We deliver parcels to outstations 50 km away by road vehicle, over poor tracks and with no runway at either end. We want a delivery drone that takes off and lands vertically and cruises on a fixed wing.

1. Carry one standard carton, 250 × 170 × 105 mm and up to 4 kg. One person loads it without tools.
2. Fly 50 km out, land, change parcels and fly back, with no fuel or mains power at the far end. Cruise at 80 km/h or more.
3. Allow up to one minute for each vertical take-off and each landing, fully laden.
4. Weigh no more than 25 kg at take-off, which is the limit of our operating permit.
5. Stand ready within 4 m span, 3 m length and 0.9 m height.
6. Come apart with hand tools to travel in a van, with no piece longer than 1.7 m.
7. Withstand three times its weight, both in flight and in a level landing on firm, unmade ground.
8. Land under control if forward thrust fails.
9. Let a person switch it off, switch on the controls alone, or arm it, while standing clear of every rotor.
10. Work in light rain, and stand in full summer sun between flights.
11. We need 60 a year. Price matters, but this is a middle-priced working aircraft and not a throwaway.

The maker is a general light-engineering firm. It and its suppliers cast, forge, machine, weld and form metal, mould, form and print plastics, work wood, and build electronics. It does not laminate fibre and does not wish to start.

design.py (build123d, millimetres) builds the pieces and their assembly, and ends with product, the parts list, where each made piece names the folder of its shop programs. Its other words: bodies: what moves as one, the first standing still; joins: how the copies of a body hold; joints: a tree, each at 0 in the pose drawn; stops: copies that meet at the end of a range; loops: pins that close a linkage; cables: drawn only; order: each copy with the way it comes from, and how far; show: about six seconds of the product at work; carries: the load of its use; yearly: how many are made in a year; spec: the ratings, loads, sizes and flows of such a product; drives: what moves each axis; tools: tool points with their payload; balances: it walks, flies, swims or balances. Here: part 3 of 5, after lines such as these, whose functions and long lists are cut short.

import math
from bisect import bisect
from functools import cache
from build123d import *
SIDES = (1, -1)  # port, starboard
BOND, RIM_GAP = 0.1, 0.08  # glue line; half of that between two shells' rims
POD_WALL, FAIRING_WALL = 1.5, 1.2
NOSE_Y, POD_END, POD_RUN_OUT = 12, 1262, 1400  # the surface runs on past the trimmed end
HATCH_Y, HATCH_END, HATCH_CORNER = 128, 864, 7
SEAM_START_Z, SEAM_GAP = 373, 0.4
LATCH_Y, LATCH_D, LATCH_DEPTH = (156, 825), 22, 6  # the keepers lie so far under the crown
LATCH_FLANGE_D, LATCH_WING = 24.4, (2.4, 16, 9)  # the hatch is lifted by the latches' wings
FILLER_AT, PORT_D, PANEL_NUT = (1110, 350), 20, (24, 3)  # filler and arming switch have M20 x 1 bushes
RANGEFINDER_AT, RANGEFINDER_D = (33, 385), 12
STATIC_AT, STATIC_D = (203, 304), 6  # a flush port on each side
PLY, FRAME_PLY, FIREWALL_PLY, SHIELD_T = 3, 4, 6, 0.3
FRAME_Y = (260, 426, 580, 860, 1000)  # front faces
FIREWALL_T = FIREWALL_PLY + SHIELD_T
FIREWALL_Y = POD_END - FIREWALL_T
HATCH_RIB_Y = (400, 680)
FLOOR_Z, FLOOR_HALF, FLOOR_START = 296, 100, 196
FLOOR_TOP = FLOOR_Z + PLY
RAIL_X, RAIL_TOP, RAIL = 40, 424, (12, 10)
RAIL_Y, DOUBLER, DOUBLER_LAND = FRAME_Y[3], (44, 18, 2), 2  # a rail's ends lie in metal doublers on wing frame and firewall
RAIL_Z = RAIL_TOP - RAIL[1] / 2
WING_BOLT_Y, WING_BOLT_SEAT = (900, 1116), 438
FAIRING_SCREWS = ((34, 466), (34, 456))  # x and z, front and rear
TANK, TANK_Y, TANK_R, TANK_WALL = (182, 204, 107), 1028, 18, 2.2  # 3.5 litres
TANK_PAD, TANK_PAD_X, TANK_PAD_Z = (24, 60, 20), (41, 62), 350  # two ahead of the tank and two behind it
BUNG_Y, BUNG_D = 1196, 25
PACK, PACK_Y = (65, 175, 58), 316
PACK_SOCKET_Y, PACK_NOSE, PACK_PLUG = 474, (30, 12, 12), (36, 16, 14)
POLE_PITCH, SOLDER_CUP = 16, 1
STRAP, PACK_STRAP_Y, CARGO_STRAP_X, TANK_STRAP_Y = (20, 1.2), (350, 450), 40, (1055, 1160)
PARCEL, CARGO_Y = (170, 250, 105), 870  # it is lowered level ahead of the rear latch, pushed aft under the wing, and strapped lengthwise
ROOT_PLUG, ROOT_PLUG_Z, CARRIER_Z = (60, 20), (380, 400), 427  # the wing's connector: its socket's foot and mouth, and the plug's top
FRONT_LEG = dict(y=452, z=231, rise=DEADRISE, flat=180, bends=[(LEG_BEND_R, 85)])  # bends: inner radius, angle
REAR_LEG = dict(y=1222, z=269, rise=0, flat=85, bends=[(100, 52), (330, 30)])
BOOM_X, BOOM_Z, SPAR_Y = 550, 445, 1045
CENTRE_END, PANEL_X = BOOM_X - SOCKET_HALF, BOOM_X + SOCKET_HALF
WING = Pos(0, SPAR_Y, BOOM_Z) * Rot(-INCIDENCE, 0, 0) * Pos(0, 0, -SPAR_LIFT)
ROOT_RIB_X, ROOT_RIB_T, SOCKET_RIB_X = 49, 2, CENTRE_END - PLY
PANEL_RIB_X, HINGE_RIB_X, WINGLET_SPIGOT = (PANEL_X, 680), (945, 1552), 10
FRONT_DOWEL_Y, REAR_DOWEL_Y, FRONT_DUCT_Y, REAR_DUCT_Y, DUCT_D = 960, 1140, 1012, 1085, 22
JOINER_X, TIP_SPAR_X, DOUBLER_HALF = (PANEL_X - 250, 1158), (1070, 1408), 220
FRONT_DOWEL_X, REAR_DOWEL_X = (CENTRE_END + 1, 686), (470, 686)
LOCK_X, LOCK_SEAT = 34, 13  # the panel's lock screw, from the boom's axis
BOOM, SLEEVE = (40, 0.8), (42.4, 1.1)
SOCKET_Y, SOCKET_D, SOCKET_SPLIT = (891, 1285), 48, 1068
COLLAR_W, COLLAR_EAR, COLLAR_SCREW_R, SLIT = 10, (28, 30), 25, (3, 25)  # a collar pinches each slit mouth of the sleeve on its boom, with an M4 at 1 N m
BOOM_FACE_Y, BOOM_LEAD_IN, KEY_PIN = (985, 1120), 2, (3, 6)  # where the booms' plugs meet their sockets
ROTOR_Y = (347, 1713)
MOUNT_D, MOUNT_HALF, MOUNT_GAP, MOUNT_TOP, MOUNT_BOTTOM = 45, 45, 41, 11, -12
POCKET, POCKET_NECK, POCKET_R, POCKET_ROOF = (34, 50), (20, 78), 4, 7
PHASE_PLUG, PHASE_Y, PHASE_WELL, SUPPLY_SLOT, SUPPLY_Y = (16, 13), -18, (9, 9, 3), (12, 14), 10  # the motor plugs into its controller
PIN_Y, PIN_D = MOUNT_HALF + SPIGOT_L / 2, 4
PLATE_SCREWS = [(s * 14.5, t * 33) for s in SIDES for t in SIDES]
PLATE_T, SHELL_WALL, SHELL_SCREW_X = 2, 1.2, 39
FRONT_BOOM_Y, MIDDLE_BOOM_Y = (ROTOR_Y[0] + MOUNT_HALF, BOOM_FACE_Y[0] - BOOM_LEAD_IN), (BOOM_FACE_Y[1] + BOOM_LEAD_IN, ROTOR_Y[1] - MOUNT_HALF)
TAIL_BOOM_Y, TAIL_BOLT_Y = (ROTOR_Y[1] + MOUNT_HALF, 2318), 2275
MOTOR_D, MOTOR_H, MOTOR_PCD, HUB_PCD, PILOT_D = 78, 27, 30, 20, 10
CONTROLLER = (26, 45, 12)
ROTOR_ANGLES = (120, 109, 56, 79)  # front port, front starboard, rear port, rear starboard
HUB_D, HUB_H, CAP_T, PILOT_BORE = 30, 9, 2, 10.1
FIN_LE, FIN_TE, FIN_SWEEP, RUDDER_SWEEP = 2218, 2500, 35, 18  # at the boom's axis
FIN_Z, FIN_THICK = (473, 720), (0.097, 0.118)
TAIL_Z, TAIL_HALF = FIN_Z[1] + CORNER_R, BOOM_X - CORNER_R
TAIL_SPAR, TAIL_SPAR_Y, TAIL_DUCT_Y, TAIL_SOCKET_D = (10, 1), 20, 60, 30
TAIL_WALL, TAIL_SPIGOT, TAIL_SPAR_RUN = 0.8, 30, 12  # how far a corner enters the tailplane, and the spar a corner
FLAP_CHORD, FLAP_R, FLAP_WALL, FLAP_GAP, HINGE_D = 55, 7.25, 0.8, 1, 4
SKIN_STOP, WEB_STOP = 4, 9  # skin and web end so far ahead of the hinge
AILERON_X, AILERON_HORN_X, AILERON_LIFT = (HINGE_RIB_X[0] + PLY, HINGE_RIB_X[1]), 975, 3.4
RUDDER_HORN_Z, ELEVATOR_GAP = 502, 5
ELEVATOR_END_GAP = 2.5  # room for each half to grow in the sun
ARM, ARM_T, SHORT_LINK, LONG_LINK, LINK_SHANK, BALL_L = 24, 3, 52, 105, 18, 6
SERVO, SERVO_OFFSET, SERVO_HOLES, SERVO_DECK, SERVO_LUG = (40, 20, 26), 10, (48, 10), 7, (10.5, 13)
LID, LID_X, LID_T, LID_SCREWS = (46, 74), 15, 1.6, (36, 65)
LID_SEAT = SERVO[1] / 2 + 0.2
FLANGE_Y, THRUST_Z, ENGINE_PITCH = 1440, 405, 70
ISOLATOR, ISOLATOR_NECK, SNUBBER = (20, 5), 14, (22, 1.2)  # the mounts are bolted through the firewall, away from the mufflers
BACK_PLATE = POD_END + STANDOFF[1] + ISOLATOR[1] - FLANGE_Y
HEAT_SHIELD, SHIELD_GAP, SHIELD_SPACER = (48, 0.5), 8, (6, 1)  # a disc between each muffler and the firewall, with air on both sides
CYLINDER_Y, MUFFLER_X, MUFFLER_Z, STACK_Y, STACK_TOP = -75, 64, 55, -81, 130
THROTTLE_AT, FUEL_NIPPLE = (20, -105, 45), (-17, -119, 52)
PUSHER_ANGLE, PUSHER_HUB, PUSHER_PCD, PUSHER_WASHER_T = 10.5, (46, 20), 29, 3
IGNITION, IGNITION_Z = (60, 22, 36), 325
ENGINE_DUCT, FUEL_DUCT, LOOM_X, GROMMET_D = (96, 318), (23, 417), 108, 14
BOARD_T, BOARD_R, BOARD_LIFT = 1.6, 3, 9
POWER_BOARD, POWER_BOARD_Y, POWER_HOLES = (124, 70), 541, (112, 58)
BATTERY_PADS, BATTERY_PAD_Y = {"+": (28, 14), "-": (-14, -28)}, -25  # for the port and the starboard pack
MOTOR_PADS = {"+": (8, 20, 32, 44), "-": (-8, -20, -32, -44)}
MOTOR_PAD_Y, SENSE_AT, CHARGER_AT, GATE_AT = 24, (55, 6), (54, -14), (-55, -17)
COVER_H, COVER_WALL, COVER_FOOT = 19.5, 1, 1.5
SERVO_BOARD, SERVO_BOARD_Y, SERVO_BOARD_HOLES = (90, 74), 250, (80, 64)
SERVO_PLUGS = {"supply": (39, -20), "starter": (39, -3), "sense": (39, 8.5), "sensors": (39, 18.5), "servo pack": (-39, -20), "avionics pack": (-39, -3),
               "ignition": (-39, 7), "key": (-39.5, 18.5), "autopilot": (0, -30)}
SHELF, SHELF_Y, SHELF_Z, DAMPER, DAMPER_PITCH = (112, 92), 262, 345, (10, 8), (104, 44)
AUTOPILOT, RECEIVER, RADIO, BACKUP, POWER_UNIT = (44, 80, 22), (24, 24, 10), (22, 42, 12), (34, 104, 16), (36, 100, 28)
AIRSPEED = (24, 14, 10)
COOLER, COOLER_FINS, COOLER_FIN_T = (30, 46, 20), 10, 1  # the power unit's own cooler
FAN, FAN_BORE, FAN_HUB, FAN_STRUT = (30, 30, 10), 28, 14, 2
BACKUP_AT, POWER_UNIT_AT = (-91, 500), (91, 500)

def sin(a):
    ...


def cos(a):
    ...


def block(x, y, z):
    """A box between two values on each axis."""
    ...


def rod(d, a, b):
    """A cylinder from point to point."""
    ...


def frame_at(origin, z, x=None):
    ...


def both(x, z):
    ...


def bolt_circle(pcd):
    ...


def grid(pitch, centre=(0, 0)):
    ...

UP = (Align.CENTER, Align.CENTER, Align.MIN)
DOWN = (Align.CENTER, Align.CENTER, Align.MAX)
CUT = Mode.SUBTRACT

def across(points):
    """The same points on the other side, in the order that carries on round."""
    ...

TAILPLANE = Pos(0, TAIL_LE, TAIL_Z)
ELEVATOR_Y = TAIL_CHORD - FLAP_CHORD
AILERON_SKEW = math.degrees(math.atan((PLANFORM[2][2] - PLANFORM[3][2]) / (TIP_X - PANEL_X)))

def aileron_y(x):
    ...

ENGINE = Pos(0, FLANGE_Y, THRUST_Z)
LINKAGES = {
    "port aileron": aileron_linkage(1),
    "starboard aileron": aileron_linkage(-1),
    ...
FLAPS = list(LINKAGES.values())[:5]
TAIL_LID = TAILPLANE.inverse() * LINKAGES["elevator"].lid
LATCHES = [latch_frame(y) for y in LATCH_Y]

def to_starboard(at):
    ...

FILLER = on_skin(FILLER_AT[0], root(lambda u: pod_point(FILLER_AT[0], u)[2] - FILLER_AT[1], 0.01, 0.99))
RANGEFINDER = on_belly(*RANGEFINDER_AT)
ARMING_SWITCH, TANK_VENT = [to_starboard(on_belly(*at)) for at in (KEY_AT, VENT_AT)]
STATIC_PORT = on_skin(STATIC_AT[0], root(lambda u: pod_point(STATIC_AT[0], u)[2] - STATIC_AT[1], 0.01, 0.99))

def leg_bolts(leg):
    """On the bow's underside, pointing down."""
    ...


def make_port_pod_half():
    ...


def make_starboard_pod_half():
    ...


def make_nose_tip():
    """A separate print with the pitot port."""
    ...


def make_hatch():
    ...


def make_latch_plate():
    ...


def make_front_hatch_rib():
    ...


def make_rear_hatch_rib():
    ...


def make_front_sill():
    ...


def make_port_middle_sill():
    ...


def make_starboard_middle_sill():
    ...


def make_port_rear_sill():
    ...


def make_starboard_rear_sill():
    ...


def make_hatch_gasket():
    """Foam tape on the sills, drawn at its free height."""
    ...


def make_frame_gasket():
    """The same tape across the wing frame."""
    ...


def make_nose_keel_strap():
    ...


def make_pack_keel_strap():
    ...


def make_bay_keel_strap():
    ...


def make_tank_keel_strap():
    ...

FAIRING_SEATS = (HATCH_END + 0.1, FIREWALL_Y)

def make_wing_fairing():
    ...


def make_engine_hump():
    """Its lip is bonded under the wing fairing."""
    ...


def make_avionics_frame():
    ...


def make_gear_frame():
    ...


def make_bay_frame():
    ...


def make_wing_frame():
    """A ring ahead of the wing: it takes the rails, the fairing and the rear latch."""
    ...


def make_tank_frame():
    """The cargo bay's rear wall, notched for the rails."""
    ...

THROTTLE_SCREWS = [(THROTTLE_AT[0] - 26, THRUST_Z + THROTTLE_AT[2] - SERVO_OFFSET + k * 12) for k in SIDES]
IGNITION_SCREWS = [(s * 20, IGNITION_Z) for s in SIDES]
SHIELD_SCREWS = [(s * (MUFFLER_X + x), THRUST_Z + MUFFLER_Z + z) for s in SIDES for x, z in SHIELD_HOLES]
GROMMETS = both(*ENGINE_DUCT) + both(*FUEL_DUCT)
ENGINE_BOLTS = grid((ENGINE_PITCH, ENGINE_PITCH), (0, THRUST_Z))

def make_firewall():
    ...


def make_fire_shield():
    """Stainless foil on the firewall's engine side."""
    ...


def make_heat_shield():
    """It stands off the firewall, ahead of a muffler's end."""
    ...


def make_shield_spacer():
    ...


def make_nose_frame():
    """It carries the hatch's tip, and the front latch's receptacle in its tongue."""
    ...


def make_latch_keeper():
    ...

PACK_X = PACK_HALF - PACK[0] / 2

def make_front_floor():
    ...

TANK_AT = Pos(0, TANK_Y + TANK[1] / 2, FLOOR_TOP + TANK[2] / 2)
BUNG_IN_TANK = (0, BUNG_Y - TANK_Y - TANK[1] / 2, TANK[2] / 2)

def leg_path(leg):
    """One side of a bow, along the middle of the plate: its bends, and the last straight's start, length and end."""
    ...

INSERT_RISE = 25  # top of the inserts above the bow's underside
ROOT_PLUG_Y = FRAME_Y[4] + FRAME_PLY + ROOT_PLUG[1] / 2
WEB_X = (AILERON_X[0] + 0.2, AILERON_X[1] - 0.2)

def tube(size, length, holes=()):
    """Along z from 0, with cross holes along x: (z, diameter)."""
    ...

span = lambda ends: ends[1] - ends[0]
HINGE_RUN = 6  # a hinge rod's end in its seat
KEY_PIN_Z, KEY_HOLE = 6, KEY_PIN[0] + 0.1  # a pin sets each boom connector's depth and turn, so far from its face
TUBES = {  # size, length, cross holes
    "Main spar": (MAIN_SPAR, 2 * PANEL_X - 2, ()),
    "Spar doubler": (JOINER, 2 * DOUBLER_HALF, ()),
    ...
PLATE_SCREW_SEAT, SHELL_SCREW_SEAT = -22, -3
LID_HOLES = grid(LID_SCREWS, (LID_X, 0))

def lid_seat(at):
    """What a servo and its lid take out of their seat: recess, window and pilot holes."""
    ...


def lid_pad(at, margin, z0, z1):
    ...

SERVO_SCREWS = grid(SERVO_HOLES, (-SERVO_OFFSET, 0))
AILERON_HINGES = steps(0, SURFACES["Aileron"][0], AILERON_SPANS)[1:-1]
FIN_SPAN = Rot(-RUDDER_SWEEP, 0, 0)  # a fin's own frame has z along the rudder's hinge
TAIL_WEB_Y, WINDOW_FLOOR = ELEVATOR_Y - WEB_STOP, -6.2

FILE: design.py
def make_tail_servo_frame():
    """The elevator servo's blister."""
    with BuildPart() as frame:
        add(lid_pad(TAIL_LID, 2, -LID_SEAT - LID_T + 0.3, -LID_SEAT + 6.4))
        add(lid_seat(TAIL_LID), mode=CUT)
    return frame.part


def make_middle_hinge():
    """Bonded to the web between the elevator's halves, and in each of the ailerons' slots."""
    with BuildPart() as bracket:
        with BuildSketch(Plane.YZ):
            with Locations((TAIL_WEB_Y, 0)):
                Rectangle(WEB_STOP, 10, align=(Align.MIN, Align.CENTER))
            with Locations((ELEVATOR_Y, 0)):
                Circle(5)
                Circle(HINGE_D / 2 + BOND, mode=CUT)
        extrude(amount=ELEVATOR_GAP / 2 - 0.5, both=True)
        add(block((-15, 15), (TAIL_WEB_Y, TAIL_WEB_Y + 1.2), (-7, 7)))
    return bracket.part


def make_tail_spar():
    return tube(*TUBES["Tail spar"])


def make_elevator_hinge_rod():
    return tube(*TUBES["Elevator hinge rod"])


def make_rudder_hinge_rod():
    return tube(*TUBES["Rudder hinge rod"])


# ================================================================ Boards and their bases
def board(size, holes):
    with BuildPart() as pcb:
        with BuildSketch():
            RectangleRounded(*size, BOARD_R)
            with Locations(*grid(holes)):
                Circle(1.6, mode=CUT)
        extrude(amount=BOARD_T)
    return pcb.part


def make_power_board():
    with BuildPart() as pcb:
        add(board(POWER_BOARD, POWER_HOLES))
        with Locations(*[(x, BATTERY_PAD_Y) for pole in BATTERY_PADS.values() for x in pole]):
            Hole(2.2)
        with Locations(*[(x, MOTOR_PAD_Y) for pole in MOTOR_PADS.values() for x in pole]):
            Hole(1.5)
    return pcb.part


def make_board_cover():
    """A hood over the power board, held by its screws, with slots for the battery leads, windows for the plugs, and vents."""
    def cross(grow):
        with BuildSketch() as outline:
            Rectangle(POWER_BOARD[0] + 1 + 2 * grow, POWER_HOLES[1] - 10 + 2 * grow)
            Rectangle(POWER_HOLES[0] - 10 + 2 * grow, POWER_BOARD[1] + 1 + 2 * grow)
        return outline.sketch

    with BuildPart() as cover:
        extrude(cross(COVER_WALL), COVER_H + COVER_WALL)
        with Locations(*grid(POWER_HOLES)):
            Box(10, 10, COVER_FOOT, align=UP)
            Hole(1.6)
        extrude(cross(0), COVER_H, mode=CUT)
        with BuildSketch(Plane.XY.offset(COVER_H)):
            with Locations(*[(x, BATTERY_PAD_Y - 10) for pole in BATTERY_PADS.values() for x in pole]):
                SlotCenterToCenter(20, 8, rotation=90)
            with Locations(SENSE_AT, CHARGER_AT, GATE_AT):
                Rectangle(8, 12)
            with Locations((0, 8)):
                with GridLocations(8, 0, 11, 1):
                    SlotOverall(30, 1.5, rotation=90)
        extrude(amount=COVER_WALL, mode=CUT)
    return cover.part


def make_servo_board():
    with BuildPart() as pcb:
        add(board(SERVO_BOARD, SERVO_BOARD_HOLES))
        with Locations(SERVO_PLUGS["avionics pack"]):
            with GridLocations(0, 4.8, 1, 2):
                Hole(0.8)
    return pcb.part


def board_base(holes, posts=()):
    with BuildPart() as base:
        with BuildSketch():
            RectangleRounded(holes[0] + 10, holes[1] + 10, 5)
            RectangleRounded(holes[0] - 12, holes[1] - 2, 3, mode=CUT)
            Rectangle(holes[0], 11)
            for post in posts:
                with Locations(post):
                    Rectangle(18, 12)
        extrude(amount=BOARD_LIFT - 3)
        with Locations(*grid(holes)):
            Cylinder(3.5, BOARD_LIFT, align=UP)
            Cylinder(1.15, BOARD_LIFT, align=UP, mode=CUT)
        for x, y in posts:
            top = SHELF_Z - DAMPER[1] - FLOOR_TOP
            add(rod(9, (x, y, 0), (x, y, top)))
            add(rod(4, (x, y, top), (x, y, top - 8)), mode=CUT)  # M3 insert
    return base.part


DAMPERS = grid(DAMPER_PITCH, (0, SHELF_Y))


def make_power_board_base():
    return board_base(POWER_HOLES)


def make_avionics_base():
    return board_base(SERVO_BOARD_HOLES, [(x, y - SERVO_BOARD_Y) for x, y in DAMPERS])


def make_avionics_shelf():
    with BuildPart() as shelf:
        with BuildSketch():
            side = [(34, -SHELF[1] / 2), (SHELF[0] / 2 + 2, -DAMPER_PITCH[1] / 2 - 4), (SHELF[0] / 2 + 2, SHELF[1] / 2)]
            Polygon(*side, *across(side), align=None)
            with Locations(*grid(DAMPER_PITCH)):
                Circle(1.7, mode=CUT)
        extrude(amount=PLY)
    return shelf.part


# ================================================================ Standard parts
def turned(*profile):
    """A body of revolution about z through these points: radius, z."""
    with BuildPart() as body:
        with BuildSketch(Plane.XZ):
            Polygon(*profile, align=None)
        revolve(axis=Axis.Z)
    return body.part


@cache
def cap_screw(d, length):
    """ISO 4762"""
    r, key = {4: (3.5, 3), 5: (4.25, 4), 6: (5, 5)}[d]
    with BuildPart() as screw:
        add(turned((0, -length), (0.39 * d, -length), (d / 2, 0.12 * d - length), (d / 2, 0), (r, 0), (r, 0.9 * d), (0.9 * r, d), (0, d)))
        with BuildSketch(Plane.XY.offset(d)):
            RegularPolygon(key / 2, 6, major_radius=False)
        extrude(amount=-0.55 * d, mode=CUT)
    return screw.part


@cache
def button_screw(d, length):
    """ISO 7380"""
    r, high, key = 0.95 * d, 0.55 * d, {3: 2, 4: 2.5, 5: 3}[d]
    with BuildPart() as screw:
        add(turned((0, -length), (0.39 * d, -length), (d / 2, 0.12 * d - length), (d / 2, 0), (r, 0), (r, 0.15 * high), (0.9 * r, 0.4 * high), (0.42 * r, high), (0, high)))
        with BuildSketch(Plane.XY.offset(high)):
            RegularPolygon(key / 2, 6, major_radius=False)
        extrude(amount=-0.6 * high, mode=CUT)
    return screw.part


@cache
def tapping_screw(d, length):
    r, high = 0.95 * d, 0.83 * d
    with BuildPart() as screw:
        add(turned((0, -length), (0.1 * d, -length), (d / 2, 0.8 * d - length), (d / 2, 0), (r, 0), (r, 0.58 * high), (0.65 * r, high), (0, high)))
        with Locations(Pos(0, 0, high), Pos(0, 0, high) * Rot(0, 0, 90)):
            Box(d, 0.2 * d, high, mode=CUT)
    return screw.part


def hex_nut(d, locking=True):
    """ISO 10511, or ISO 4032 without its nylon ring"""
    flats, body, high = {3: (5.5, 2.4, 4), 4: (7, 3.2, 5)}[d]
    with BuildPart() as nut:
        with BuildSketch():
            RegularPolygon(flats / 2, 6, major_radius=False)
        extrude(amount=body)
        Cylinder(0.46 * flats, high if locking else body, align=UP)
        Hole(d / 2)
    return nut.part


def sleeve(outer, inner, z0, z1):
    return turned((inner / 2, z0), (outer / 2, z0), (outer / 2, z1), (inner / 2, z1))


WASHER_T = {4: 0.8, 6: 1.6}


def washer(d):
    """ISO 7089"""
    return sleeve(*{4: (9, 4.3), 6: (12, 6.4)}[d], 0, WASHER_T[d])


# ================================================================ Bought units
MOTOR_THREAD, BELL_Z = 7.5, 5


def make_motor_stator():
    with BuildPart() as stator:
        add(turned((5.05, 0), (29, 0), (31, 3), (20, 4), (20, 8), (34, 8), (34, 17), (5.05, 17)))
        with Locations((0, 0, 8)):
            with PolarLocations(30, 24):
                Box(10, 1.6, 9, align=UP, mode=CUT)
        with Locations(*bolt_circle(MOTOR_PCD)):
            Cylinder(2, MOTOR_THREAD, align=UP, mode=CUT)
    return stator.part


def make_motor_bell():
    r = MOTOR_D / 2
    with BuildPart() as bell:
        add(turned((0, 1), (5, 1), (5, 17.1), (8, 17.1), (8, 19), (r - 4.5, 19), (r - 4.5, BELL_Z), (r, BELL_Z), (r, 21), (r - 4, 23.5), (17, MOTOR_H),
                   (PILOT_D / 2, MOTOR_H), (PILOT_D / 2, MOTOR_H + 5), (0, MOTOR_H + 5)))
        with BuildSketch(Plane.XY.offset(18)):
            for k in range(6):
                SlotArc(CenterArc((0, 0), 26, 60 * k, 30, mode=Mode.PRIVATE), 9)
        extrude(amount=10, mode=CUT)
        with Locations(*[(x, y, MOTOR_H) for x, y in bolt_circle(HUB_PCD)]):
            Hole(1.5, 7)
    return bell.part


def case(size, edge=1.5):
    """A unit in a plain case, standing on z = 0."""
    with BuildPart() as unit:
        Box(*size, align=UP)
        fillet(unit.edges().filter_by(Axis.Y), edge)
    return unit.part


def make_power_unit():
    with BuildPart() as unit:
        add(case(POWER_UNIT))
        with BuildSketch(Plane.XY.offset(POWER_UNIT[2])):
            with GridLocations((COOLER[0] - COOLER_FIN_T) / (COOLER_FINS - 1), 0, COOLER_FINS, 1):
                Rectangle(COOLER_FIN_T, COOLER[1])
        extrude(amount=COOLER[2])
        with BuildSketch(Plane.XY.offset(POWER_UNIT[2] + COOLER[2])):
            Rectangle(*FAN[:2])
            Circle(FAN_BORE / 2, mode=CUT)
            Circle(FAN_HUB / 2)
            Rectangle(FAN[0], FAN_STRUT)
        extrude(amount=FAN[2])
    return unit.part


def keyed(size, gap=0):
    """A connector's nose, with one corner cut off."""
    with BuildSketch() as nose:
        Rectangle(size[0] + 2 * gap, size[1] + 2 * gap)
        chamfer(nose.vertices().sort_by_distance(size[:2])[0], 4)
    return nose.sketch


def make_lift_pack():
    with BuildPart() as pack:
        add(case(PACK, 4))
        extrude(Pos(0, PACK_SOCKET_Y - PACK_Y - PACK[1] / 2, PACK[2]) * keyed(PACK_NOSE), -PACK_NOSE[2] - 1, mode=CUT)
    return pack.part


def make_pack_plug():
    """Both poles in one keyed body; each wire runs down its shroud to a solder cup."""
    with BuildPart() as plug:
        add(case(PACK_PLUG))
        extrude(keyed(PACK_NOSE), -PACK_NOSE[2])
        chamfer(plug.edges().group_by(Axis.Z)[0], 1)
        with Locations(*[(s * POLE_PITCH / 2, 0, PACK_PLUG[2]) for s in SIDES]):
            Hole(3.5, PACK_PLUG[2] - SOLDER_CUP)
    return plug.part


ROOT_NOSE = (ROOT_PLUG[0] - 4, ROOT_PLUG[1] - 4, 10)


def make_root_plug():
    with BuildPart() as plug:
        Box(ROOT_PLUG[0], ROOT_PLUG[1] - 1, CARRIER_Z - ROOT_PLUG_Z[1], align=UP)
        extrude(keyed(ROOT_NOSE), -ROOT_NOSE[2])
        chamfer(plug.edges().group_by(Axis.Z)[0], 1.5)
    return plug.part


def make_root_socket():
    with BuildPart() as socket:
        Box(*ROOT_PLUG, span(ROOT_PLUG_Z), align=DOWN)
        extrude(keyed(ROOT_NOSE, 0.3), -ROOT_NOSE[2] - 0.5, mode=CUT)
    return socket.part


def make_servo_case():
    with BuildPart() as servo:
        with BuildSketch(Plane.XY.offset(-SERVO_DECK)):
            with Locations((-SERVO_OFFSET, 0)):
                RectangleRounded(*SERVO[:2], 1.5)
        extrude(amount=-SERVO[2])
        with BuildSketch(Plane.XY.offset(-SERVO_LUG[0])):
            with Locations((-SERVO_OFFSET, 0)):
                RectangleRounded(54, 18, 1.5)
            with Locations(*SERVO_SCREWS):
                Circle(1.6, mode=CUT)
        extrude(amount=SERVO_LUG[0] - SERVO_LUG[1])
        add(rod(13, (0, 0, -SERVO_DECK), (0, 0, -4)))
        add(rod(6.1, (0, 0, -4), (0, 0, -14)), mode=CUT)
    return servo.part


def lever(hub):
    """An arm along y with an M3 hole at its end."""
    with BuildSketch() as arm:
        Circle(hub / 2)
        Polygon((hub / 2 - 0.5, 0), (3.4, ARM), (-3.4, ARM), (0.5 - hub / 2, 0), align=None)
        with Locations((0, ARM)):
            Circle(3.5)
            Circle(1.5, mode=CUT)
    return arm.sketch


def make_servo_output():
    with BuildPart() as output:
        extrude(lever(12), ARM_T / 2, both=True)
        add([rod(9, (0, 0, -3.9), (0, 0, 0)), rod(6, (0, 0, -13.9), (0, 0, 0))])
    return output.part


LINK_BALL = 7


def make_link_ball():
    with BuildPart() as ball:
        Sphere(LINK_BALL / 2)
        Box(10, 10, 5, mode=Mode.INTERSECT)
        Cylinder(2.3, BALL_L)
        Hole(1.52)
    return ball.part


def make_link_eye():
    with BuildPart() as eye:
        Cylinder(4.75, 3.4)
        add([block((0, 8), (-2.2, 2.2), (-1.7, 1.7)), rod(5.5, (7.5, 0, 0), (LINK_SHANK, 0, 0))])
        with Locations(Rot(0, 0, 90)):
            Sphere(LINK_BALL / 2 + 0.04, mode=CUT)
        add(rod(3, (9, 0, 0), (LINK_SHANK, 0, 0)), mode=CUT)
    return eye.part

def pushrod(link):
    return rod(3, (0, 0, 0), (0, 0, 20 - link))


CRANK_D, FLANGE_T, CASE_HALF, HEAD_X = 17, 14, 31, 90


def make_crankcase():
    """With its back plate, the generator's stator, and pads for cylinders and carburettor."""
    with BuildPart() as crankcase:
        with BuildSketch(Plane.XZ.offset(-BACK_PLATE)):
            Circle(30)
            for a in (45, 135):
                SlotCenterToCenter(ENGINE_PITCH / cos(45), 16, rotation=a)
            with Locations(*grid((ENGINE_PITCH, ENGINE_PITCH))):
                Circle(2.75, mode=CUT)
        extrude(amount=-6)
        add(Rot(-90, 0, 0) * turned((0, BACK_PLATE - 19), (28, BACK_PLATE - 19), (28, BACK_PLATE - 5), (15, BACK_PLATE - 5), (15, BACK_PLATE + 1), (29, BACK_PLATE + 1),
                                    (29, -48), (19, -36), (17, -FLANGE_T - 0.5), (0, -FLANGE_T - 0.5)))
        add([block((-CASE_HALF, CASE_HALF), (CYLINDER_Y - 23, CYLINDER_Y + 23), (-23, 23)), block((-16, 16), (THROTTLE_AT[1] - 5, CYLINDER_Y - 2), (0, CASE_HALF))])
        add(rod(CRANK_D + 0.1, (0, BACK_PLATE - 19, 0), (0, 0, 0)), mode=CUT)
    return crankcase.part


def make_cylinder():
    """Along z, with fins, exhaust flange and plug cap; y is up."""
    with BuildPart() as cylinder:
        with Locations((0, 0, CASE_HALF)):
            Box(46, 46, 4, align=UP)
        add([rod(40, (0, 0, CASE_HALF), (0, 0, HEAD_X - 6)), rod(34, (0, 0, CASE_HALF), (0, 0, HEAD_X)), rod(15, (0, 0, HEAD_X), (0, 0, HEAD_X + 18))])
        with BuildSketch(*[Plane.XY.offset(z) for z in range(42, HEAD_X, 6)]):
            RectangleRounded(58, 58, 16)
        extrude(amount=0.8, both=True)
        add([block((-15, 15), (0, EXHAUST_Z), (MUFFLER_X - 13, MUFFLER_X + 13)), rod(10, (0, 0, HEAD_X + 11), (0, -20, HEAD_X + 11))])
    return cylinder.part


def make_carburettor():
    x, y, z = THROTTLE_AT
    with BuildPart() as carburettor:
        add([block((-20, x - 3), (y - 7, y + 30), (CASE_HALF, z + 27)), rod(26, (-1, y + 12, z), (-1, y + 12, z + 38)), rod(27, (-32, y + 12, z + 18), (0, y + 12, z + 18)),
             rod(4, FUEL_NIPPLE, Vector(FUEL_NIPPLE) + (0, 12, 0))])
        add([rod(18, (-1, y + 12, z + 6), (-1, y + 12, z + 38)), rod(6.1, (x - 20, y, z), (x, y, z))], mode=CUT)
    return carburettor.part


EXHAUST_Z = MUFFLER_Z - 24


def make_crankshaft():
    """With the propeller flange at one end and the generator's bell at the other."""
    r, bell = CRANK_D / 2, BACK_PLATE - 24
    with BuildPart() as crank:
        add(Rot(-90, 0, 0) * turned((0, bell), (31, bell), (33, bell + 2), (33, BACK_PLATE - 2), (29, BACK_PLATE - 2), (29, bell + 4.5), (r, bell + 4.5), (r, -FLANGE_T),
                                    (PUSHER_HUB[0] / 2 - 1, -FLANGE_T), (PUSHER_HUB[0] / 2 - 1, 0), (PILOT_D / 2, 0), (PILOT_D / 2, 12), (0, 12)))
        add([rod(5, (x, -FLANGE_T, z), (x, 0, z)) for x, z in bolt_circle(PUSHER_PCD)], mode=CUT)
    return crank.part


def make_throttle_lever():
    with BuildPart() as throttle:
        extrude(lever(10), ARM_T / 2, both=True)
        add([rod(9, (0, 0, -2.9), (0, 0, 0)), rod(6, (0, 0, -19.9), (0, 0, 0))])
    return throttle.part


def make_muffler():
    """Its frame lies on the exhaust flange."""
    lift, stack = MUFFLER_Z - EXHAUST_Z, STACK_Y - CYLINDER_Y
    with BuildPart() as muffler:
        add(rod(40, (0, -80, lift), (0, 23, lift)))
        fillet(muffler.edges().filter_by(GeomType.CIRCLE), 7)
        Box(26, 30, 3, align=UP)
        Box(18, 22, 10, align=UP)
        add(rod(15, (0, stack, lift), (0, stack, STACK_TOP - EXHAUST_Z)))
        add(rod(13, (0, stack, lift), (0, stack, STACK_TOP - EXHAUST_Z)), mode=CUT)
    return muffler.part


def make_isolator():
    """One half of a mount. Its sleeve meets the other half's inside the firewall, and its washer is too large to pull through."""
    (d, high), neck, r = ISOLATOR, ISOLATOR_NECK / 2, SNUBBER[0] / 2
    return turned((2.65, -FIREWALL_T / 2), (neck, -FIREWALL_T / 2), (neck, 0), (d / 2, 0), (d / 2, high - SNUBBER[1]), (r, high - SNUBBER[1]), (r, high), (2.65, high))


def make_damper():
    r, high = DAMPER[0] / 2, DAMPER[1]
    return turned((0, -4), (1.5, -4), (1.5, 0), (r, 0), (r - 0.6, high / 2), (r, high), (1.5, high), (1.5, high - 4), (0, high - 4))


def grommet(t, d=GROMMET_D):
    r = d / 2
    return turned((r - 1.7, -1.5), (r + 1.5, -1.5), (r + 1.5, 0), (r, 0), (r, t), (r + 1.5, t), (r + 1.5, t + 1.5), (r - 1.7, t + 1.5))


def make_cable_clamp():
    with BuildPart() as clamp:
        add([rod(13, (0, 0, 0), (0, 0, 8)), block((0, 18), (-5, 5), (0, 2))])
        Hole(5.25)
    return clamp.part


def make_ignition_unit():
    """Its foot lies on the firewall, and z points aft."""
    with BuildPart() as unit:
        Box(IGNITION[0], IGNITION[2], IGNITION[1], align=UP)
        fillet(unit.edges().filter_by(Axis.Z), 3)
        with Locations(*[(x, 0) for x, _ in IGNITION_SCREWS]):
            Cylinder(2, 8, align=UP, mode=CUT)
    return unit.part


PLUG_L, PLUG_NOSE = 10, 7


def plug(d, nose):
    """A keyed round plug; its nose points along +z."""
    with BuildPart() as body:
        add(turned((0, -PLUG_L), (d / 2, -PLUG_L), (d / 2, 0), (nose / 2, 0), (nose / 2, PLUG_NOSE - 1), (nose / 2 - 1, PLUG_NOSE), (0, PLUG_NOSE)))
        add(block((nose / 2 - 1.5, nose), (-1.5, 1.5), (0, PLUG_NOSE)), mode=CUT)
    return body.part


def socket(d, nose):
    with BuildPart() as body:
        add(turned((nose / 2 + 0.6, 0), (d / 2, 0), (d / 2, PLUG_L + 2), (0, PLUG_L + 2), (0, PLUG_NOSE + 0.3), (nose / 2 + 0.1, PLUG_NOSE + 0.3), (nose / 2 + 0.1, 0.5)))
        add(block((nose / 2 - 1.3, nose / 2 + 1), (-1.3, 1.3), (0.6, PLUG_NOSE + 1)))
    return body.part


def key_hole(r, z):
    """For the pin that locates a connector, on the side of its key."""
    return rod(KEY_HOLE, (r - KEY_PIN[1] - 0.2, 0, z), (r + 1, 0, z))


def make_boom_plug():
    """Its flange is the boom's lead-in. The key lies outboard, so a boom fits only its own side."""
    r = BOOM[0] / 2
    with BuildPart() as body:
        add(plug(BOOM[0] - 2 * (BOOM[1] + BOND), 22))
        add(turned((r - 3, -BOOM_LEAD_IN), (r - 0.1, -BOOM_LEAD_IN), (r - 0.9, 0), (r - 3, 0)))
        chamfer(body.edges().filter_by(GeomType.CIRCLE).sort_by(lambda e: (e.arc_center.Z, e.radius))[0], 0.5)
        add(key_hole(r, -KEY_PIN_Z), mode=CUT)
    return body.part


def make_sleeve_socket():
    with BuildPart() as body:
        add(socket(BOOM[0], 22))
        add(key_hole(SLEEVE[0] / 2, KEY_PIN_Z), mode=CUT)
    return body.part


PHASE_FACE_Z = MOUNT_BOTTOM - PLATE_T + PLUG_L + 2


def make_phase_plug():
    """It hangs under the motor, whose leads run down its hollow back."""
    length = MOUNT_TOP - PHASE_FACE_Z
    with BuildPart() as body:
        add([plug(*PHASE_PLUG), rod(PHASE_PLUG[0], (0, 0, -length), (0, 0, 0))])
        add(rod(PHASE_WELL[0], (0, 0, -length), (0, 0, PHASE_WELL[1] - length)), mode=CUT)
    return body.part


def make_phase_socket():
    with BuildPart() as body:
        add(socket(*PHASE_PLUG))
        with Locations((0, 0, PLUG_L + 2)):
            Hole(PHASE_WELL[0] / 2, PHASE_WELL[2])
    return body.part


STUD_D, STUD_PIN, STUD_SEAT, RECEPTACLE_T = 8, (2.5, 12.6), -1, 3
STUD_PIN_Z = -LATCH_DEPTH - RECEPTACLE_T - STUD_PIN[0] / 2


def stud_way(play):
    """What lets the stud and its cross pin through, a quarter turn from locked; play: how far it may lean."""
    with BuildPart() as way:
        with BuildSketch(Plane.XY.offset(2)):
            with Locations((0, -play / 2)):
                SlotOverall(STUD_D + 0.2 + play, STUD_D + 0.1, rotation=90)
                Rectangle(STUD_PIN[0] + 0.9 + 0.6 * play, STUD_PIN[1] + 0.4 + play)
        extrude(amount=-2 - LATCH_DEPTH - RECEPTACLE_T)
    return way.part


def make_latch_cup():
    """Its flange holds the hatch down, and its round bore keeps the stud captive."""
    r, flange, bore = LATCH_D / 2, LATCH_FLANGE_D / 2, STUD_D / 2 + 0.05
    return turned((bore, STUD_SEAT), (8.1, STUD_SEAT), (8.1, 1.1), (flange - 0.6, 1.1), (flange, 0.5), (flange, 0), (r, 0), (r, -LATCH_DEPTH), (bore, -LATCH_DEPTH))


def make_latch_stud():
    """Locked, its wing lies along the airflow."""
    with BuildPart() as stud:
        add(turned((0, STUD_PIN_Z - 4), (STUD_D / 2 - 1, STUD_PIN_Z - 4), (STUD_D / 2, STUD_PIN_Z - 2.5), (STUD_D / 2, STUD_SEAT), (8, STUD_SEAT), (8, 0.6), (6, 1.2), (0, 1.2)))
        add(rod(STUD_PIN[0], (-STUD_PIN[1] / 2, 0, STUD_PIN_Z), (STUD_PIN[1] / 2, 0, STUD_PIN_Z)))
        with BuildSketch(Plane.YZ) as wing:
            Rectangle(LATCH_WING[1] - 0.4, LATCH_WING[2], align=(Align.CENTER, Align.MIN))
            fillet(wing.vertices().group_by(Axis.Y)[-1], 4)
        extrude(amount=LATCH_WING[0] / 2, both=True)
    return stud.part


def make_latch_receptacle():
    """The cross pin turns under its floor, from one side of a lug to the other."""
    floor, gap = -LATCH_DEPTH - RECEPTACLE_T, STUD_PIN[0] / 2
    with BuildPart() as receptacle:
        add(turned((0, -LATCH_DEPTH), (LATCH_D / 2, -LATCH_DEPTH), (LATCH_D / 2, floor - 6), (9.8, floor - 6), (9.8, floor), (0, floor)))
        add(block((-7, -gap), (gap, 7), (floor - 3, floor)))
        add([stud_way(3.2), rod(STUD_D + 0.1, (0, 0, floor), (0, 0, floor - 4))], mode=CUT)
    return receptacle.part


BUSH_L, NUT_SEAT = 12, (1.9, 2.6)  # the nuts' corners bear on the hollow side of the skin


def make_panel_nut():
    with BuildPart() as nut:
        with BuildSketch():
            RegularPolygon(PANEL_NUT[0] / 2, 6, major_radius=False)
            Circle(PORT_D / 2, mode=CUT)
        extrude(amount=PANEL_NUT[1])
    return nut.part


def make_fuel_filler():
    """Its frame lies on the pod's side; an elbow inside leads aft."""
    with BuildPart() as filler:
        add(turned((0, -BUSH_L), (PORT_D / 2, -BUSH_L), (PORT_D / 2, 0), (12, 0), (11, 2), (6, 2), (6, 5), (0, 5)))
        add([rod(7, (0, 0, -22), (0, 0, -BUSH_L)), rod(4, (0, 0, -18), (9, 0, -18))])
    return filler.part


def make_arming_switch():
    with BuildPart() as switch:
        add(turned((0, -20), (9, -20), (9, -BUSH_L), (PORT_D / 2, -BUSH_L), (PORT_D / 2, 0), (12, 0), (10.5, 2.5), (0, 2.5)))
        add(block((-4, 4), (-0.8, 0.8), (-6, 3)), mode=CUT)  # keyway
    return switch.part


BARB_Z, BARB_END = 7, 14


def make_tank_bung():
    """The feed points aft, the filling line to port, and the vent to starboard."""
    with BuildPart() as bung:
        neck, barb = BUNG_D / 2 + 0.5, -TANK_WALL - 0.2
        add(turned((0, -9), (neck - 2, -9), (neck + 1.25, barb), (neck, barb), (neck, 0), (16, 0), (16, 2.5), (9, 2.5), (9, 10.5), (0, 10.5)))
        add([rod(4, (0, 0, BARB_Z), (0, BARB_END, BARB_Z)), rod(4, (-BARB_END, 0, BARB_Z), (BARB_END, 0, BARB_Z))])
    return bung.part


STATIC_L = 10


def make_static_port():
    inside = -POD_WALL - 0.3
    return turned((0.5, 0), (STATIC_D / 2, 0), (STATIC_D / 2, inside), (5, inside), (5, inside - 1), (1.75, inside - 1), (1.75, -STATIC_L), (0.5, -STATIC_L))


def make_rangefinder():
    with BuildPart() as sensor:
        Cylinder(RANGEFINDER_D / 2, 3, align=DOWN)
        with Locations((0, 0, -POD_WALL - 2 * BOND)):
            Box(30, 22, 14, align=DOWN)
    return sensor.part


def strap(half, high, corner):
    """A loop of webbing through two slots in the floor, with z = 0 under the floor."""
    def loop(grow):
        with BuildSketch() as outline:
            with Locations((0, -grow)):
                Rectangle(2 * (half + grow), high + 2 * grow, align=(Align.CENTER, Align.MIN))
            low, top = outline.vertices().group_by(Axis.Y)
            fillet(top, corner + grow)
            fillet(outline.vertices().group_by(Axis.Y)[0], 0.5 + grow)
        return outline.sketch

    with BuildPart() as band:
        extrude(Plane.XZ * (loop(STRAP[1]) - loop(0)), STRAP[0] / 2, both=True)
    return band.part


# ================================================================ Where the copies lie
HERE = [Location()]
AFT, FORWARD, FLIP = (0, 1, 0), (0, -1, 0), Rot(180, 0, 0)
LEGS = (FRONT_LEG, REAR_LEG)
PODS = [Pos(s * BOOM_X, y, BOOM_Z) for y in ROTOR_Y for s in SIDES]
MOUNTS = [at * Rot(0, 0, 180 * (k > 1)) for k, at in enumerate(PODS)]
ROTORS = [at * Pos(0, 0, MOUNT_TOP + MOTOR_H) * Rot(0, 0, a) for at, a in zip(PODS, ROTOR_ANGLES)]
CRANK = ENGINE * Rot(0, -PUSHER_ANGLE, 0)
PUSHER = CRANK * frame_at((0, PUSHER_HUB[1], 0), FORWARD, (0, 0, 1))
FINS = [Pos(s * BOOM_X, 0, 0) for s in SIDES]
BUNG = TANK_AT * Pos(BUNG_IN_TANK)
POWER_BOARD_AT = Pos(0, POWER_BOARD_Y, FLOOR_TOP + BOARD_LIFT)
SERVO_BOARD_AT = Pos(0, SERVO_BOARD_Y, FLOOR_TOP + BOARD_LIFT)
SHELF_TOP = SHELF_Z + PLY
RUDDER_AXIS = (0, sin(RUDDER_SWEEP), cos(RUDDER_SWEEP))
PILOT_RISE = Pos(0, 0, 8 - INSERT_RISE)


def upright(y):
    """A plate across the pod, with its rear face at y."""
    return [frame_at((0, y, 0), FORWARD, (1, 0, 0))]


def ribs(x, ply=PLY):
    return [WING * Location(Plane.YZ.offset(face)) for face in (x, -x - ply)]


def spanwise(x, y):
    """Outboard from x on each side, with cross holes upright."""
    return [frame_at((s * x, y, BOOM_Z), (s, 0, 0), (0, 0, 1)) for s in SIDES]


def in_booms(y, way=AFT):
    return [frame_at((s * BOOM_X, y, BOOM_Z), way, (1, 0, 0)) for s in SIDES]


def keyed_outboard():
    """The booms' connectors: front, then rear."""
    return [frame_at((s * BOOM_X, y, BOOM_Z), way, (s, 0, 0)) for y, way in zip(BOOM_FACE_Y, (AFT, FORWARD)) for s in SIDES]


def on_wall(y, way, places):
    """Screws whose heads look along way."""
    return [frame_at((x, y, z), way) for x, z in places]


def hinge_start(name, x):
    """The frame of a control surface whose end lies x from its horn."""
    return LINKAGES[name].flap * Pos(x, 0, 0)


AILERON_START = (AILERON_X[0] - AILERON_HORN_X) / cos(AILERON_SKEW)
RUDDER_START = (RUDDER_HORN_Z - FIN_Z[1]) / cos(RUDDER_SWEEP)
ALONG_HINGE = Pos(-HINGE_RUN, 0, 0) * Rot(0, 90, 0)
WEB_START = aileron_y(WEB_X[0]) - WEB_STOP - PLY / 2
SERVOS = list(LINKAGES.values())

AT = {
    **dict.fromkeys(("Port pod half", "Starboard pod half", "Nose tip", "Nose frame", "Hatch", "Latch plate", "Latch keeper", "Wing fairing", "Engine hump",
                     "Front sill", "Port middle sill", "Starboard middle sill", "Port rear sill", "Starboard rear sill", "Hatch gasket",
                     "Nose keel strap", "Pack keel strap", "Bay keel strap", "Tank keel strap"), HERE),
    **{name: upright(y + FRAME_PLY) for name, y in zip(("Avionics frame", "Gear frame", "Bay frame", "Wing frame", "Tank frame"), FRAME_Y)},
    "Frame gasket": upright(HATCH_END - SEAM_GAP),
    "Firewall": upright(POD_END - SHIELD_T),
    "Fire shield": upright(POD_END),
    "Front hatch rib": upright(HATCH_RIB_Y[0] + PLY),
    "Rear hatch rib": upright(HATCH_RIB_Y[1] + PLY),
    **dict.fromkeys(("Front floor", "Cargo floor", "Tank floor"), [Pos(0, 0, FLOOR_Z)]),
    **dict.fromkeys(("Latch cup", "Latch stud", "Latch receptacle"), LATCHES),
    "Wing rail": [Pos(s * RAIL_X, RAIL_Y, RAIL_Z) for s in SIDES],
    "Rail doubler": [frame_at((s * RAIL_X, y, RAIL_Z), way, (s, 0, 0)) for y, way in ((FRAME_Y[3] + FRAME_PLY, AFT), (FIREWALL_Y, FORWARD)) for s in SIDES],
    "Rail washer": on_wall(POD_END, AFT, both(RAIL_X, RAIL_Z)),
    "Fairing screw": on_wall(FRAME_Y[3], FORWARD, both(*FAIRING_SCREWS[0])) + on_wall(POD_END, AFT, both(*FAIRING_SCREWS[1])),
    "Fairing insert": [at for y, way, place in zip(FAIRING_SEATS, (FORWARD, AFT), FAIRING_SCREWS) for at in on_wall(y, way, both(*place))],
    "Fuel tank": [TANK_AT],
    "Tank bung": [BUNG],
    "Tank pad": [frame_at((s * x, TANK_AT.position.Y + t * (TANK[1] + TANK_PAD[0]) / 2, TANK_PAD_Z), (1, 0, 0), AFT) for x, t in zip(TANK_PAD_X, (-1, 1)) for s in SIDES],
    "Tank strap": [Pos(0, y, FLOOR_Z) for y in TANK_STRAP_Y],
    "Pack strap": [Pos(0, y, FLOOR_Z) for y in PACK_STRAP_Y],
    "Cargo strap": [Pos(s * CARGO_STRAP_X, CARGO_Y, FLOOR_Z) * Rot(0, 0, 90) for s in SIDES],
    "Fuel filler": [FILLER],
    "Arming switch": [ARMING_SWITCH],
    "Panel nut": [at * Pos(0, 0, -depth) * FLIP for at, depth in zip((FILLER, ARMING_SWITCH), NUT_SEAT)],
    "Rangefinder": [RANGEFINDER],
    "Static port": [STATIC_PORT, to_starboard(STATIC_PORT)],
    # Legs
    **dict.fromkeys(("Front leg bow", "Front gear shoe", "Front gear block"), [Pos(0, FRONT_LEG["y"], 0)]),
    **dict.fromkeys(("Rear leg bow", "Rear gear shoe", "Rear gear block"), [Pos(0, REAR_LEG["y"], 0)]),
    "Foot": [Pos(s * leg_path(leg)[3].X, leg["y"], 0) * Rot(0, 0, 90 - 90 * s) for leg in LEGS for s in SIDES],
    "Leg screw": [at for leg in LEGS for at in leg_bolts(leg)],
    "Leg insert": [at * PILOT_RISE for leg in LEGS for at in leg_bolts(leg)],
    # Wing
    **dict.fromkeys(("Upper centre skin", "Lower centre skin", "Upper port skin", "Lower port skin", "Upper starboard skin", "Lower starboard skin",
                     "Port winglet", "Starboard winglet", "Port servo frame", "Starboard servo frame"), [WING]),
    **{f"{half} {side} {bay} core": [WING] for half in ("Upper", "Lower") for side in ("port", "starboard") for bay in ("inner", "outer")},
    "Root rib": ribs(ROOT_RIB_X, ROOT_RIB_T),
    "Spar collar": [frame_at((s * ROOT_RIB_X, SPAR_Y, BOOM_Z), (-s, 0, 0), AFT) for s in SIDES],
    "Rib grommet": [frame_at((s * ROOT_RIB_X, y, BOOM_Z), (s, 0, 0)) for s in SIDES for y in (FRONT_DUCT_Y, REAR_DUCT_Y)],
    "Plug carrier": [Pos(0, ROOT_PLUG_Y, CARRIER_Z)],
    **dict.fromkeys(("Root plug", "Root socket"), [Pos(0, ROOT_PLUG_Y, ROOT_PLUG_Z[1])]),
    **{name: ribs(x) for name, x in zip(("Socket rib", "Panel rib", "Dowel rib", "Inner hinge rib", "Outer hinge rib"), (SOCKET_RIB_X, *PANEL_RIB_X, *HINGE_RIB_X))},
    "Aileron web": [WING * frame_at((s * WEB_X[0], WEB_START, 0), (-sin(AILERON_SKEW), -s * cos(AILERON_SKEW), 0), (s * cos(AILERON_SKEW), -sin(AILERON_SKEW), 0)) for s in SIDES],
    "Main spar": spanwise(-TUBES["Main spar"][1] / 2, SPAR_Y)[:1],
    "Spar doubler": spanwise(-DOUBLER_HALF, SPAR_Y)[:1],
    "Rear spar": spanwise(-TUBES["Rear spar"][1] / 2, REAR_DOWEL_Y)[:1],
    **dict.fromkeys(("Joiner", "Joiner nose"), spanwise(JOINER_X[0], SPAR_Y)),
    "Tip spar": spanwise(TIP_SPAR_X[0], SPAR_Y),
    "Front dowel": spanwise(FRONT_DOWEL_X[0], FRONT_DOWEL_Y),
    "Rear dowel": spanwise(REAR_DOWEL_X[0], REAR_DOWEL_Y),
    "Front wing post": [Pos(s * RAIL_X, WING_BOLT_Y[0], 0) for s in SIDES],
    "Rear wing post": [Pos(s * RAIL_X, WING_BOLT_Y[1], 0) for s in SIDES],
    "Post sleeve": [Pos(s * RAIL_X, y, RAIL_TOP) for y in WING_BOLT_Y for s in SIDES],
    "Wing washer": [Pos(s * RAIL_X, y, WING_BOLT_SEAT) for y in WING_BOLT_Y for s in SIDES],
    "Lock screw": [Pos(s * (BOOM_X + LOCK_X), REAR_DOWEL_Y, BOOM_Z - LOCK_SEAT) * FLIP for s in SIDES],
    **dict.fromkeys(("Wing plug", "Wing socket"), [frame_at((s * PANEL_X, REAR_DUCT_Y, BOOM_Z), (-s, 0, 0)) for s in SIDES]),
    # Booms
    **dict.fromkeys(("Front boom socket", "Rear boom socket"), [Pos(s * BOOM_X, 0, BOOM_Z) for s in SIDES]),
    "Boom sleeve": in_booms(SOCKET_Y[0]),
    "Front boom": in_booms(FRONT_BOOM_Y[0]),
    "Middle boom": in_booms(MIDDLE_BOOM_Y[0]),
    "Tail boom": in_booms(TAIL_BOOM_Y[0]),
    "Boom collar": [frame_at((s * BOOM_X, y + inward * COLLAR_W / 2, BOOM_Z), (0, s, 0), (s, 0, 0)) for y, inward in zip(SOCKET_Y, SIDES) for s in SIDES],
    **dict.fromkeys(("Boom plug", "Sleeve socket"), keyed_outboard()),
    "Key pin": [at * frame_at((d / 2 - 0.1 - KEY_PIN[1], 0, z), (1, 0, 0)) for d, z in ((BOOM[0], -KEY_PIN_Z), (SLEEVE[0], KEY_PIN_Z)) for at in keyed_outboard()],
    **dict.fromkeys(("Tail plug", "Tail socket"), in_booms(TAIL_BOOM_Y[1])),
    "Boom pin": [at * frame_at((-BOOM[0] / 2, y, 0), (1, 0, 0)) for pods, y in ((PODS[:2], PIN_Y), (PODS[2:], -PIN_Y), (PODS[2:], PIN_Y)) for at in pods],
    **dict.fromkeys(("Front motor mount", "Front pod top", "Front pod hull"), PODS[:2]),
    "Rear motor mount": MOUNTS[2:],
    **dict.fromkeys(("Rear pod top", "Rear pod hull"), PODS[2:]),
    "Cooling plate": [at * Pos(0, 0, MOUNT_BOTTOM - PLATE_T) for at in MOUNTS],
    "Speed controller": [at * Pos(0, 0, MOUNT_BOTTOM - PLATE_T - CONTROLLER[2]) for at in MOUNTS],
    **dict.fromkeys(("Phase plug", "Phase socket"), [at * Pos(0, PHASE_Y, PHASE_FACE_Z) * FLIP for at in MOUNTS]),
    "Plate screw": [at * Pos(x, y, PLATE_SCREW_SEAT) * FLIP for at in PODS for x, y in PLATE_SCREWS],
    "Shell screw": [at * Pos(s * SHELL_SCREW_X, 0, SHELL_SCREW_SEAT) * FLIP for at in PODS for s in SIDES],
    "Motor stator": [at * Pos(0, 0, MOUNT_TOP) for at in PODS],
    "Motor screw": [at * Pos(x, y, POCKET_ROOF) * FLIP for at in PODS for x, y in bolt_circle(MOTOR_PCD)],
    "Motor bell": [at * Pos(0, 0, -MOTOR_H) for at in ROTORS],
    "Anticlockwise rotor": ROTORS[1:3],
    "Clockwise rotor": ROTORS[::3],
    "Rotor cap": [at * Pos(0, 0, HUB_H) for at in ROTORS],
    "Rotor screw": [at * Pos(x, y, HUB_H + CAP_T) for at in ROTORS for x, y in bolt_circle(HUB_PCD)],
    # Tail
    "Fin root": FINS,
    "Port fin": [FINS[0] * FIN_SPAN],
    "Starboard fin": [FINS[1] * FIN_SPAN],
    "Port tail corner": FINS[:1],
    "Starboard tail corner": FINS[1:],
    "Bolt sleeve": [frame_at((s * (BOOM_X - TUBES["Bolt sleeve"][1] / 2), TAIL_BOLT_Y, BOOM_Z), (s, 0, 0)) for s in SIDES],
    "Tail bolt": [frame_at((s * (BOOM_X + SOCKET_D / 2), TAIL_BOLT_Y, BOOM_Z), (s, 0, 0)) for s in SIDES],
    "Tail nut": [frame_at((s * (BOOM_X - SOCKET_D / 2), TAIL_BOLT_Y, BOOM_Z), (-s, 0, 0)) for s in SIDES],
    **dict.fromkeys(("Tailplane", "Tail servo frame"), [TAILPLANE]),
    "Middle hinge": [TAILPLANE, *[link.at * Pos(link.hand * (AILERON_START + FLAP_GAP + x), -ELEVATOR_Y, 0) for link in FLAPS[:2] for x in AILERON_HINGES]],
    "Tail spar": [TAILPLANE * frame_at((-TAIL_HALF - TAIL_SPAR_RUN, TAIL_SPAR_Y, 0), (1, 0, 0))],
    # Control surfaces
    "Aileron": [hinge_start(f"{side} aileron", AILERON_START + FLAP_GAP) for side in ("port", "starboard")],
    "Aileron hinge rod": [hinge_start(f"{side} aileron", AILERON_START) * ALONG_HINGE for side in ("port", "starboard")],
    "Elevator half": [hinge_start("elevator", x) for x in (ELEVATOR_GAP / 2, ELEVATOR_END_GAP - TAIL_HALF)],
    "Elevator hinge rod": [hinge_start("elevator", -TAIL_HALF) * ALONG_HINGE],
    "Rudder": [hinge_start(f"{side} rudder", RUDDER_START + 2 * FLAP_GAP) for side in ("port", "starboard")],
    "Rudder hinge rod": [hinge_start(f"{side} rudder", RUDDER_START) * ALONG_HINGE for side in ("port", "starboard")],
    "Horn": [link.horn for link in FLAPS],
    "Servo lid": [link.lid for link in FLAPS],
    "Lid screw": [link.lid * Pos(x, y, -LID_SEAT - LID_T) * FLIP for link in FLAPS for x, y in LID_HOLES],
    "Servo case": [link.case for link in SERVOS],
    "Servo output": [link.arm for link in SERVOS],
    "Servo screw": [link.case * Pos(x, y, -SERVO_LUG[0]) for link in SERVOS for x, y in SERVO_SCREWS],
    **dict.fromkeys(("Link ball", "Link eye"), [at for link in SERVOS for at in link.eyes]),
    "Link nut": [at * frame_at((LINK_SHANK, 0, 0), (1, 0, 0)) for link in SERVOS for at in link.eyes],
    "Short pushrod": [link.rod for link in SERVOS if link.length == SHORT_LINK],
    "Long pushrod": [link.rod for link in SERVOS if link.length == LONG_LINK],
    "Arm screw": [at * Pos(0, 0, BALL_L / 2) for at in [link.eyes[0] for link in SERVOS] + [SERVOS[-1].eyes[1]]],
    "Horn screw": [link.eyes[1] * Pos(0, 0, BALL_L / 2) for link in FLAPS],
    "Horn nut": [link.eyes[1] * Pos(0, 0, -BALL_L / 2 - ARM_T) * FLIP for link in FLAPS],
    # Engine
    **dict.fromkeys(("Crankcase", "Carburettor"), [ENGINE]),
    "Cylinder": [ENGINE * frame_at((0, CYLINDER_Y, 0), (s, 0, 0), (0, s, 0)) for s in SIDES],
    "Crankshaft": [CRANK],
    "Muffler": [ENGINE * Pos(s * MUFFLER_X, CYLINDER_Y, EXHAUST_Z) for s in SIDES],
    "Throttle lever": [Pos(0, SHORT_LINK, 0) * SERVOS[-1].arm],
    "Throttle bracket": [SERVOS[-1].case],
    "Bracket screw": on_wall(FIREWALL_Y, FORWARD, THROTTLE_SCREWS),
    "Isolator": on_wall(FIREWALL_Y, FORWARD, ENGINE_BOLTS) + on_wall(POD_END, AFT, ENGINE_BOLTS),
    "Firewall screw": on_wall(FIREWALL_Y - ISOLATOR[1], FORWARD, ENGINE_BOLTS),
    "Engine standoff": on_wall(POD_END + ISOLATOR[1], AFT, ENGINE_BOLTS),
    "Heat shield": [frame_at((s * MUFFLER_X, POD_END + SHIELD_GAP, THRUST_Z + MUFFLER_Z), AFT, (-1, 0, 0)) for s in SIDES],
    "Shield spacer": on_wall(POD_END, AFT, SHIELD_SCREWS),
    "Shield screw": on_wall(POD_END + SHIELD_GAP + HEAT_SHIELD[1], AFT, SHIELD_SCREWS),
    "Shield nut": on_wall(FIREWALL_Y, FORWARD, SHIELD_SCREWS),
    "Engine screw": on_wall(FLANGE_Y + BACK_PLATE + 6, AFT, ENGINE_BOLTS),
    "Grommet": on_wall(FIREWALL_Y, AFT, GROMMETS),
    "Frame grommet": on_wall(FRAME_Y[4], AFT, both(LOOM_X, ENGINE_DUCT[1])),
    "Cable clamp": [frame_at((s * LOOM_X, y + FRAME_PLY, ENGINE_DUCT[1]), AFT, (s, 0, 0)) for y in FRAME_Y[2:4] for s in SIDES],
    "Ignition unit": [frame_at((0, POD_END, IGNITION_Z), AFT, (1, 0, 0))],
    "Ignition screw": on_wall(FIREWALL_Y, FORWARD, IGNITION_SCREWS),
    "Pusher propeller": [PUSHER],
    "Pusher washer": [PUSHER * Pos(0, 0, -PUSHER_WASHER_T)],
    "Pusher screw": [PUSHER * Pos(x, y, -PUSHER_WASHER_T) * FLIP for x, y in bolt_circle(PUSHER_PCD)],
    # Electrics
    "Power board base": [POWER_BOARD_AT * Pos(0, 0, -BOARD_LIFT)],
    "Avionics base": [SERVO_BOARD_AT * Pos(0, 0, -BOARD_LIFT)],
    "Power board": [POWER_BOARD_AT],
    "Servo board": [SERVO_BOARD_AT],
    "Board cover": [POWER_BOARD_AT * Pos(0, 0, BOARD_T)],
    "Board screw": [at * Pos(x, y, BOARD_T + lift) for at, holes, lift in ((POWER_BOARD_AT, POWER_HOLES, COVER_FOOT), (SERVO_BOARD_AT, SERVO_BOARD_HOLES, 0)) for x, y in grid(holes)],
    **dict.fromkeys(("Damper", "Damper insert"), [Pos(x, y, SHELF_Z - DAMPER[1]) for x, y in DAMPERS]),
    "Avionics shelf": [Pos(0, SHELF_Y, SHELF_Z)],
    "Shelf screw": [Pos(x, y, SHELF_TOP) for x, y in DAMPERS],
    "Autopilot": [Pos(0, SHELF_Y, SHELF_TOP)],
    "Satellite receiver": [Pos(0, SHELF_Y + s * 22, SHELF_TOP + AUTOPILOT[2]) for s in SIDES],
    "Radio": [Pos(s * 35, SHELF_Y, SHELF_TOP) for s in SIDES],
    "Airspeed sensor": [Pos(0, FLOOR_START + AIRSPEED[1] / 2, FLOOR_TOP)],
    "Lift pack": [Pos(s * PACK_X, PACK_Y + PACK[1] / 2, FLOOR_TOP) for s in SIDES],
    "Pack plug": [Pos(s * PACK_X, PACK_SOCKET_Y, FLOOR_TOP + PACK[2]) for s in SIDES],
    "Backup pack": [Pos(*BACKUP_AT, FLOOR_TOP + k * BACKUP[2]) for k in range(2)],
    "Power unit": [Pos(*POWER_UNIT_AT, FLOOR_TOP)],
}
for screw, under, d in (("Rail screw", "Rail washer", 4), ("Wing bolt", "Wing washer", 6)):
    AT[screw] = [at * Pos(0, 0, WASHER_T[d]) for at in AT[under]]
AT["Collar screw"] = [at * frame_at((COLLAR_EAR[0] / 2, COLLAR_SCREW_R, 0), (1, 0, 0)) for at in AT["Boom collar"]]


if __name__ == "__main__":
    assembly = Compound(children=[
        *[at * make_port_pod_half() for at in AT["Port pod half"]],  # Port pod half
        *[at * make_starboard_pod_half() for at in AT["Starboard pod half"]],  # Starboard pod half
        *[at * make_nose_tip() for at in AT["Nose tip"]],  # Nose tip
        *[at * make_nose_frame() for at in AT["Nose frame"]],  # Nose frame
        *[at * make_nose_keel_strap() for at in AT["Nose keel strap"]],  # Nose keel strap
        *[at * make_pack_keel_strap() for at in AT["Pack keel strap"]],  # Pack keel strap
        *[at * make_bay_keel_strap() for at in AT["Bay keel strap"]],  # Bay keel strap
        *[at * make_tank_keel_strap() for at in AT["Tank keel strap"]],  # Tank keel strap
        *[at * make_front_sill() for at in AT["Front sill"]],  # Front sill
        *[at * make_port_middle_sill() for at in AT["Port middle sill"]],  # Port middle sill
        *[at * make_starboard_middle_sill() for at in AT["Starboard middle sill"]],  # Starboard middle sill
        *[at * make_port_rear_sill() for at in AT["Port rear sill"]],  # Port rear sill
        *[at * make_starboard_rear_sill() for at in AT["Starboard rear sill"]],  # Starboard rear sill
        *[at * make_hatch_gasket() for at in AT["Hatch gasket"]],  # Hatch gasket
        *[at * make_frame_gasket() for at in AT["Frame gasket"]],  # Frame gasket

        *[at * make_hatch() for at in AT["Hatch"]],  # Hatch
        *[at * make_latch_plate() for at in AT["Latch plate"]],  # Latch plate
        *[at * make_latch_keeper() for at in AT["Latch keeper"]],  # Latch keeper
        *[at * make_wing_fairing() for at in AT["Wing fairing"]],  # Wing fairing
        *[at * make_engine_hump() for at in AT["Engine hump"]],  # Engine hump
        *[at * make_avionics_frame() for at in AT["Avionics frame"]],  # Avionics frame
        *[at * make_gear_frame() for at in AT["Gear frame"]],  # Gear frame
        *[at * make_bay_frame() for at in AT["Bay frame"]],  # Bay frame
        *[at * make_wing_frame() for at in AT["Wing frame"]],  # Wing frame
        *[at * make_tank_frame() for at in AT["Tank frame"]],  # Tank frame
        *[at * make_firewall() for at in AT["Firewall"]],  # Firewall
        *[at * make_fire_shield() for at in AT["Fire shield"]],  # Fire shield
        *[at * make_heat_shield() for at in AT["Heat shield"]],  # Heat shield
        *[at * make_shield_spacer() for at in AT["Shield spacer"]],  # Shield spacer
        *[at * button_screw(3, 20) for at in AT["Shield screw"]],  # Shield screw
        *[at * hex_nut(3) for at in AT["Shield nut"]],  # Shield nut
        *[at * make_front_hatch_rib() for at in AT["Front hatch rib"]],  # Front hatch rib
        *[at * make_rear_hatch_rib() for at in AT["Rear hatch rib"]],  # Rear hatch rib
        *[at * make_front_floor() for at in AT["Front floor"]],  # Front floor
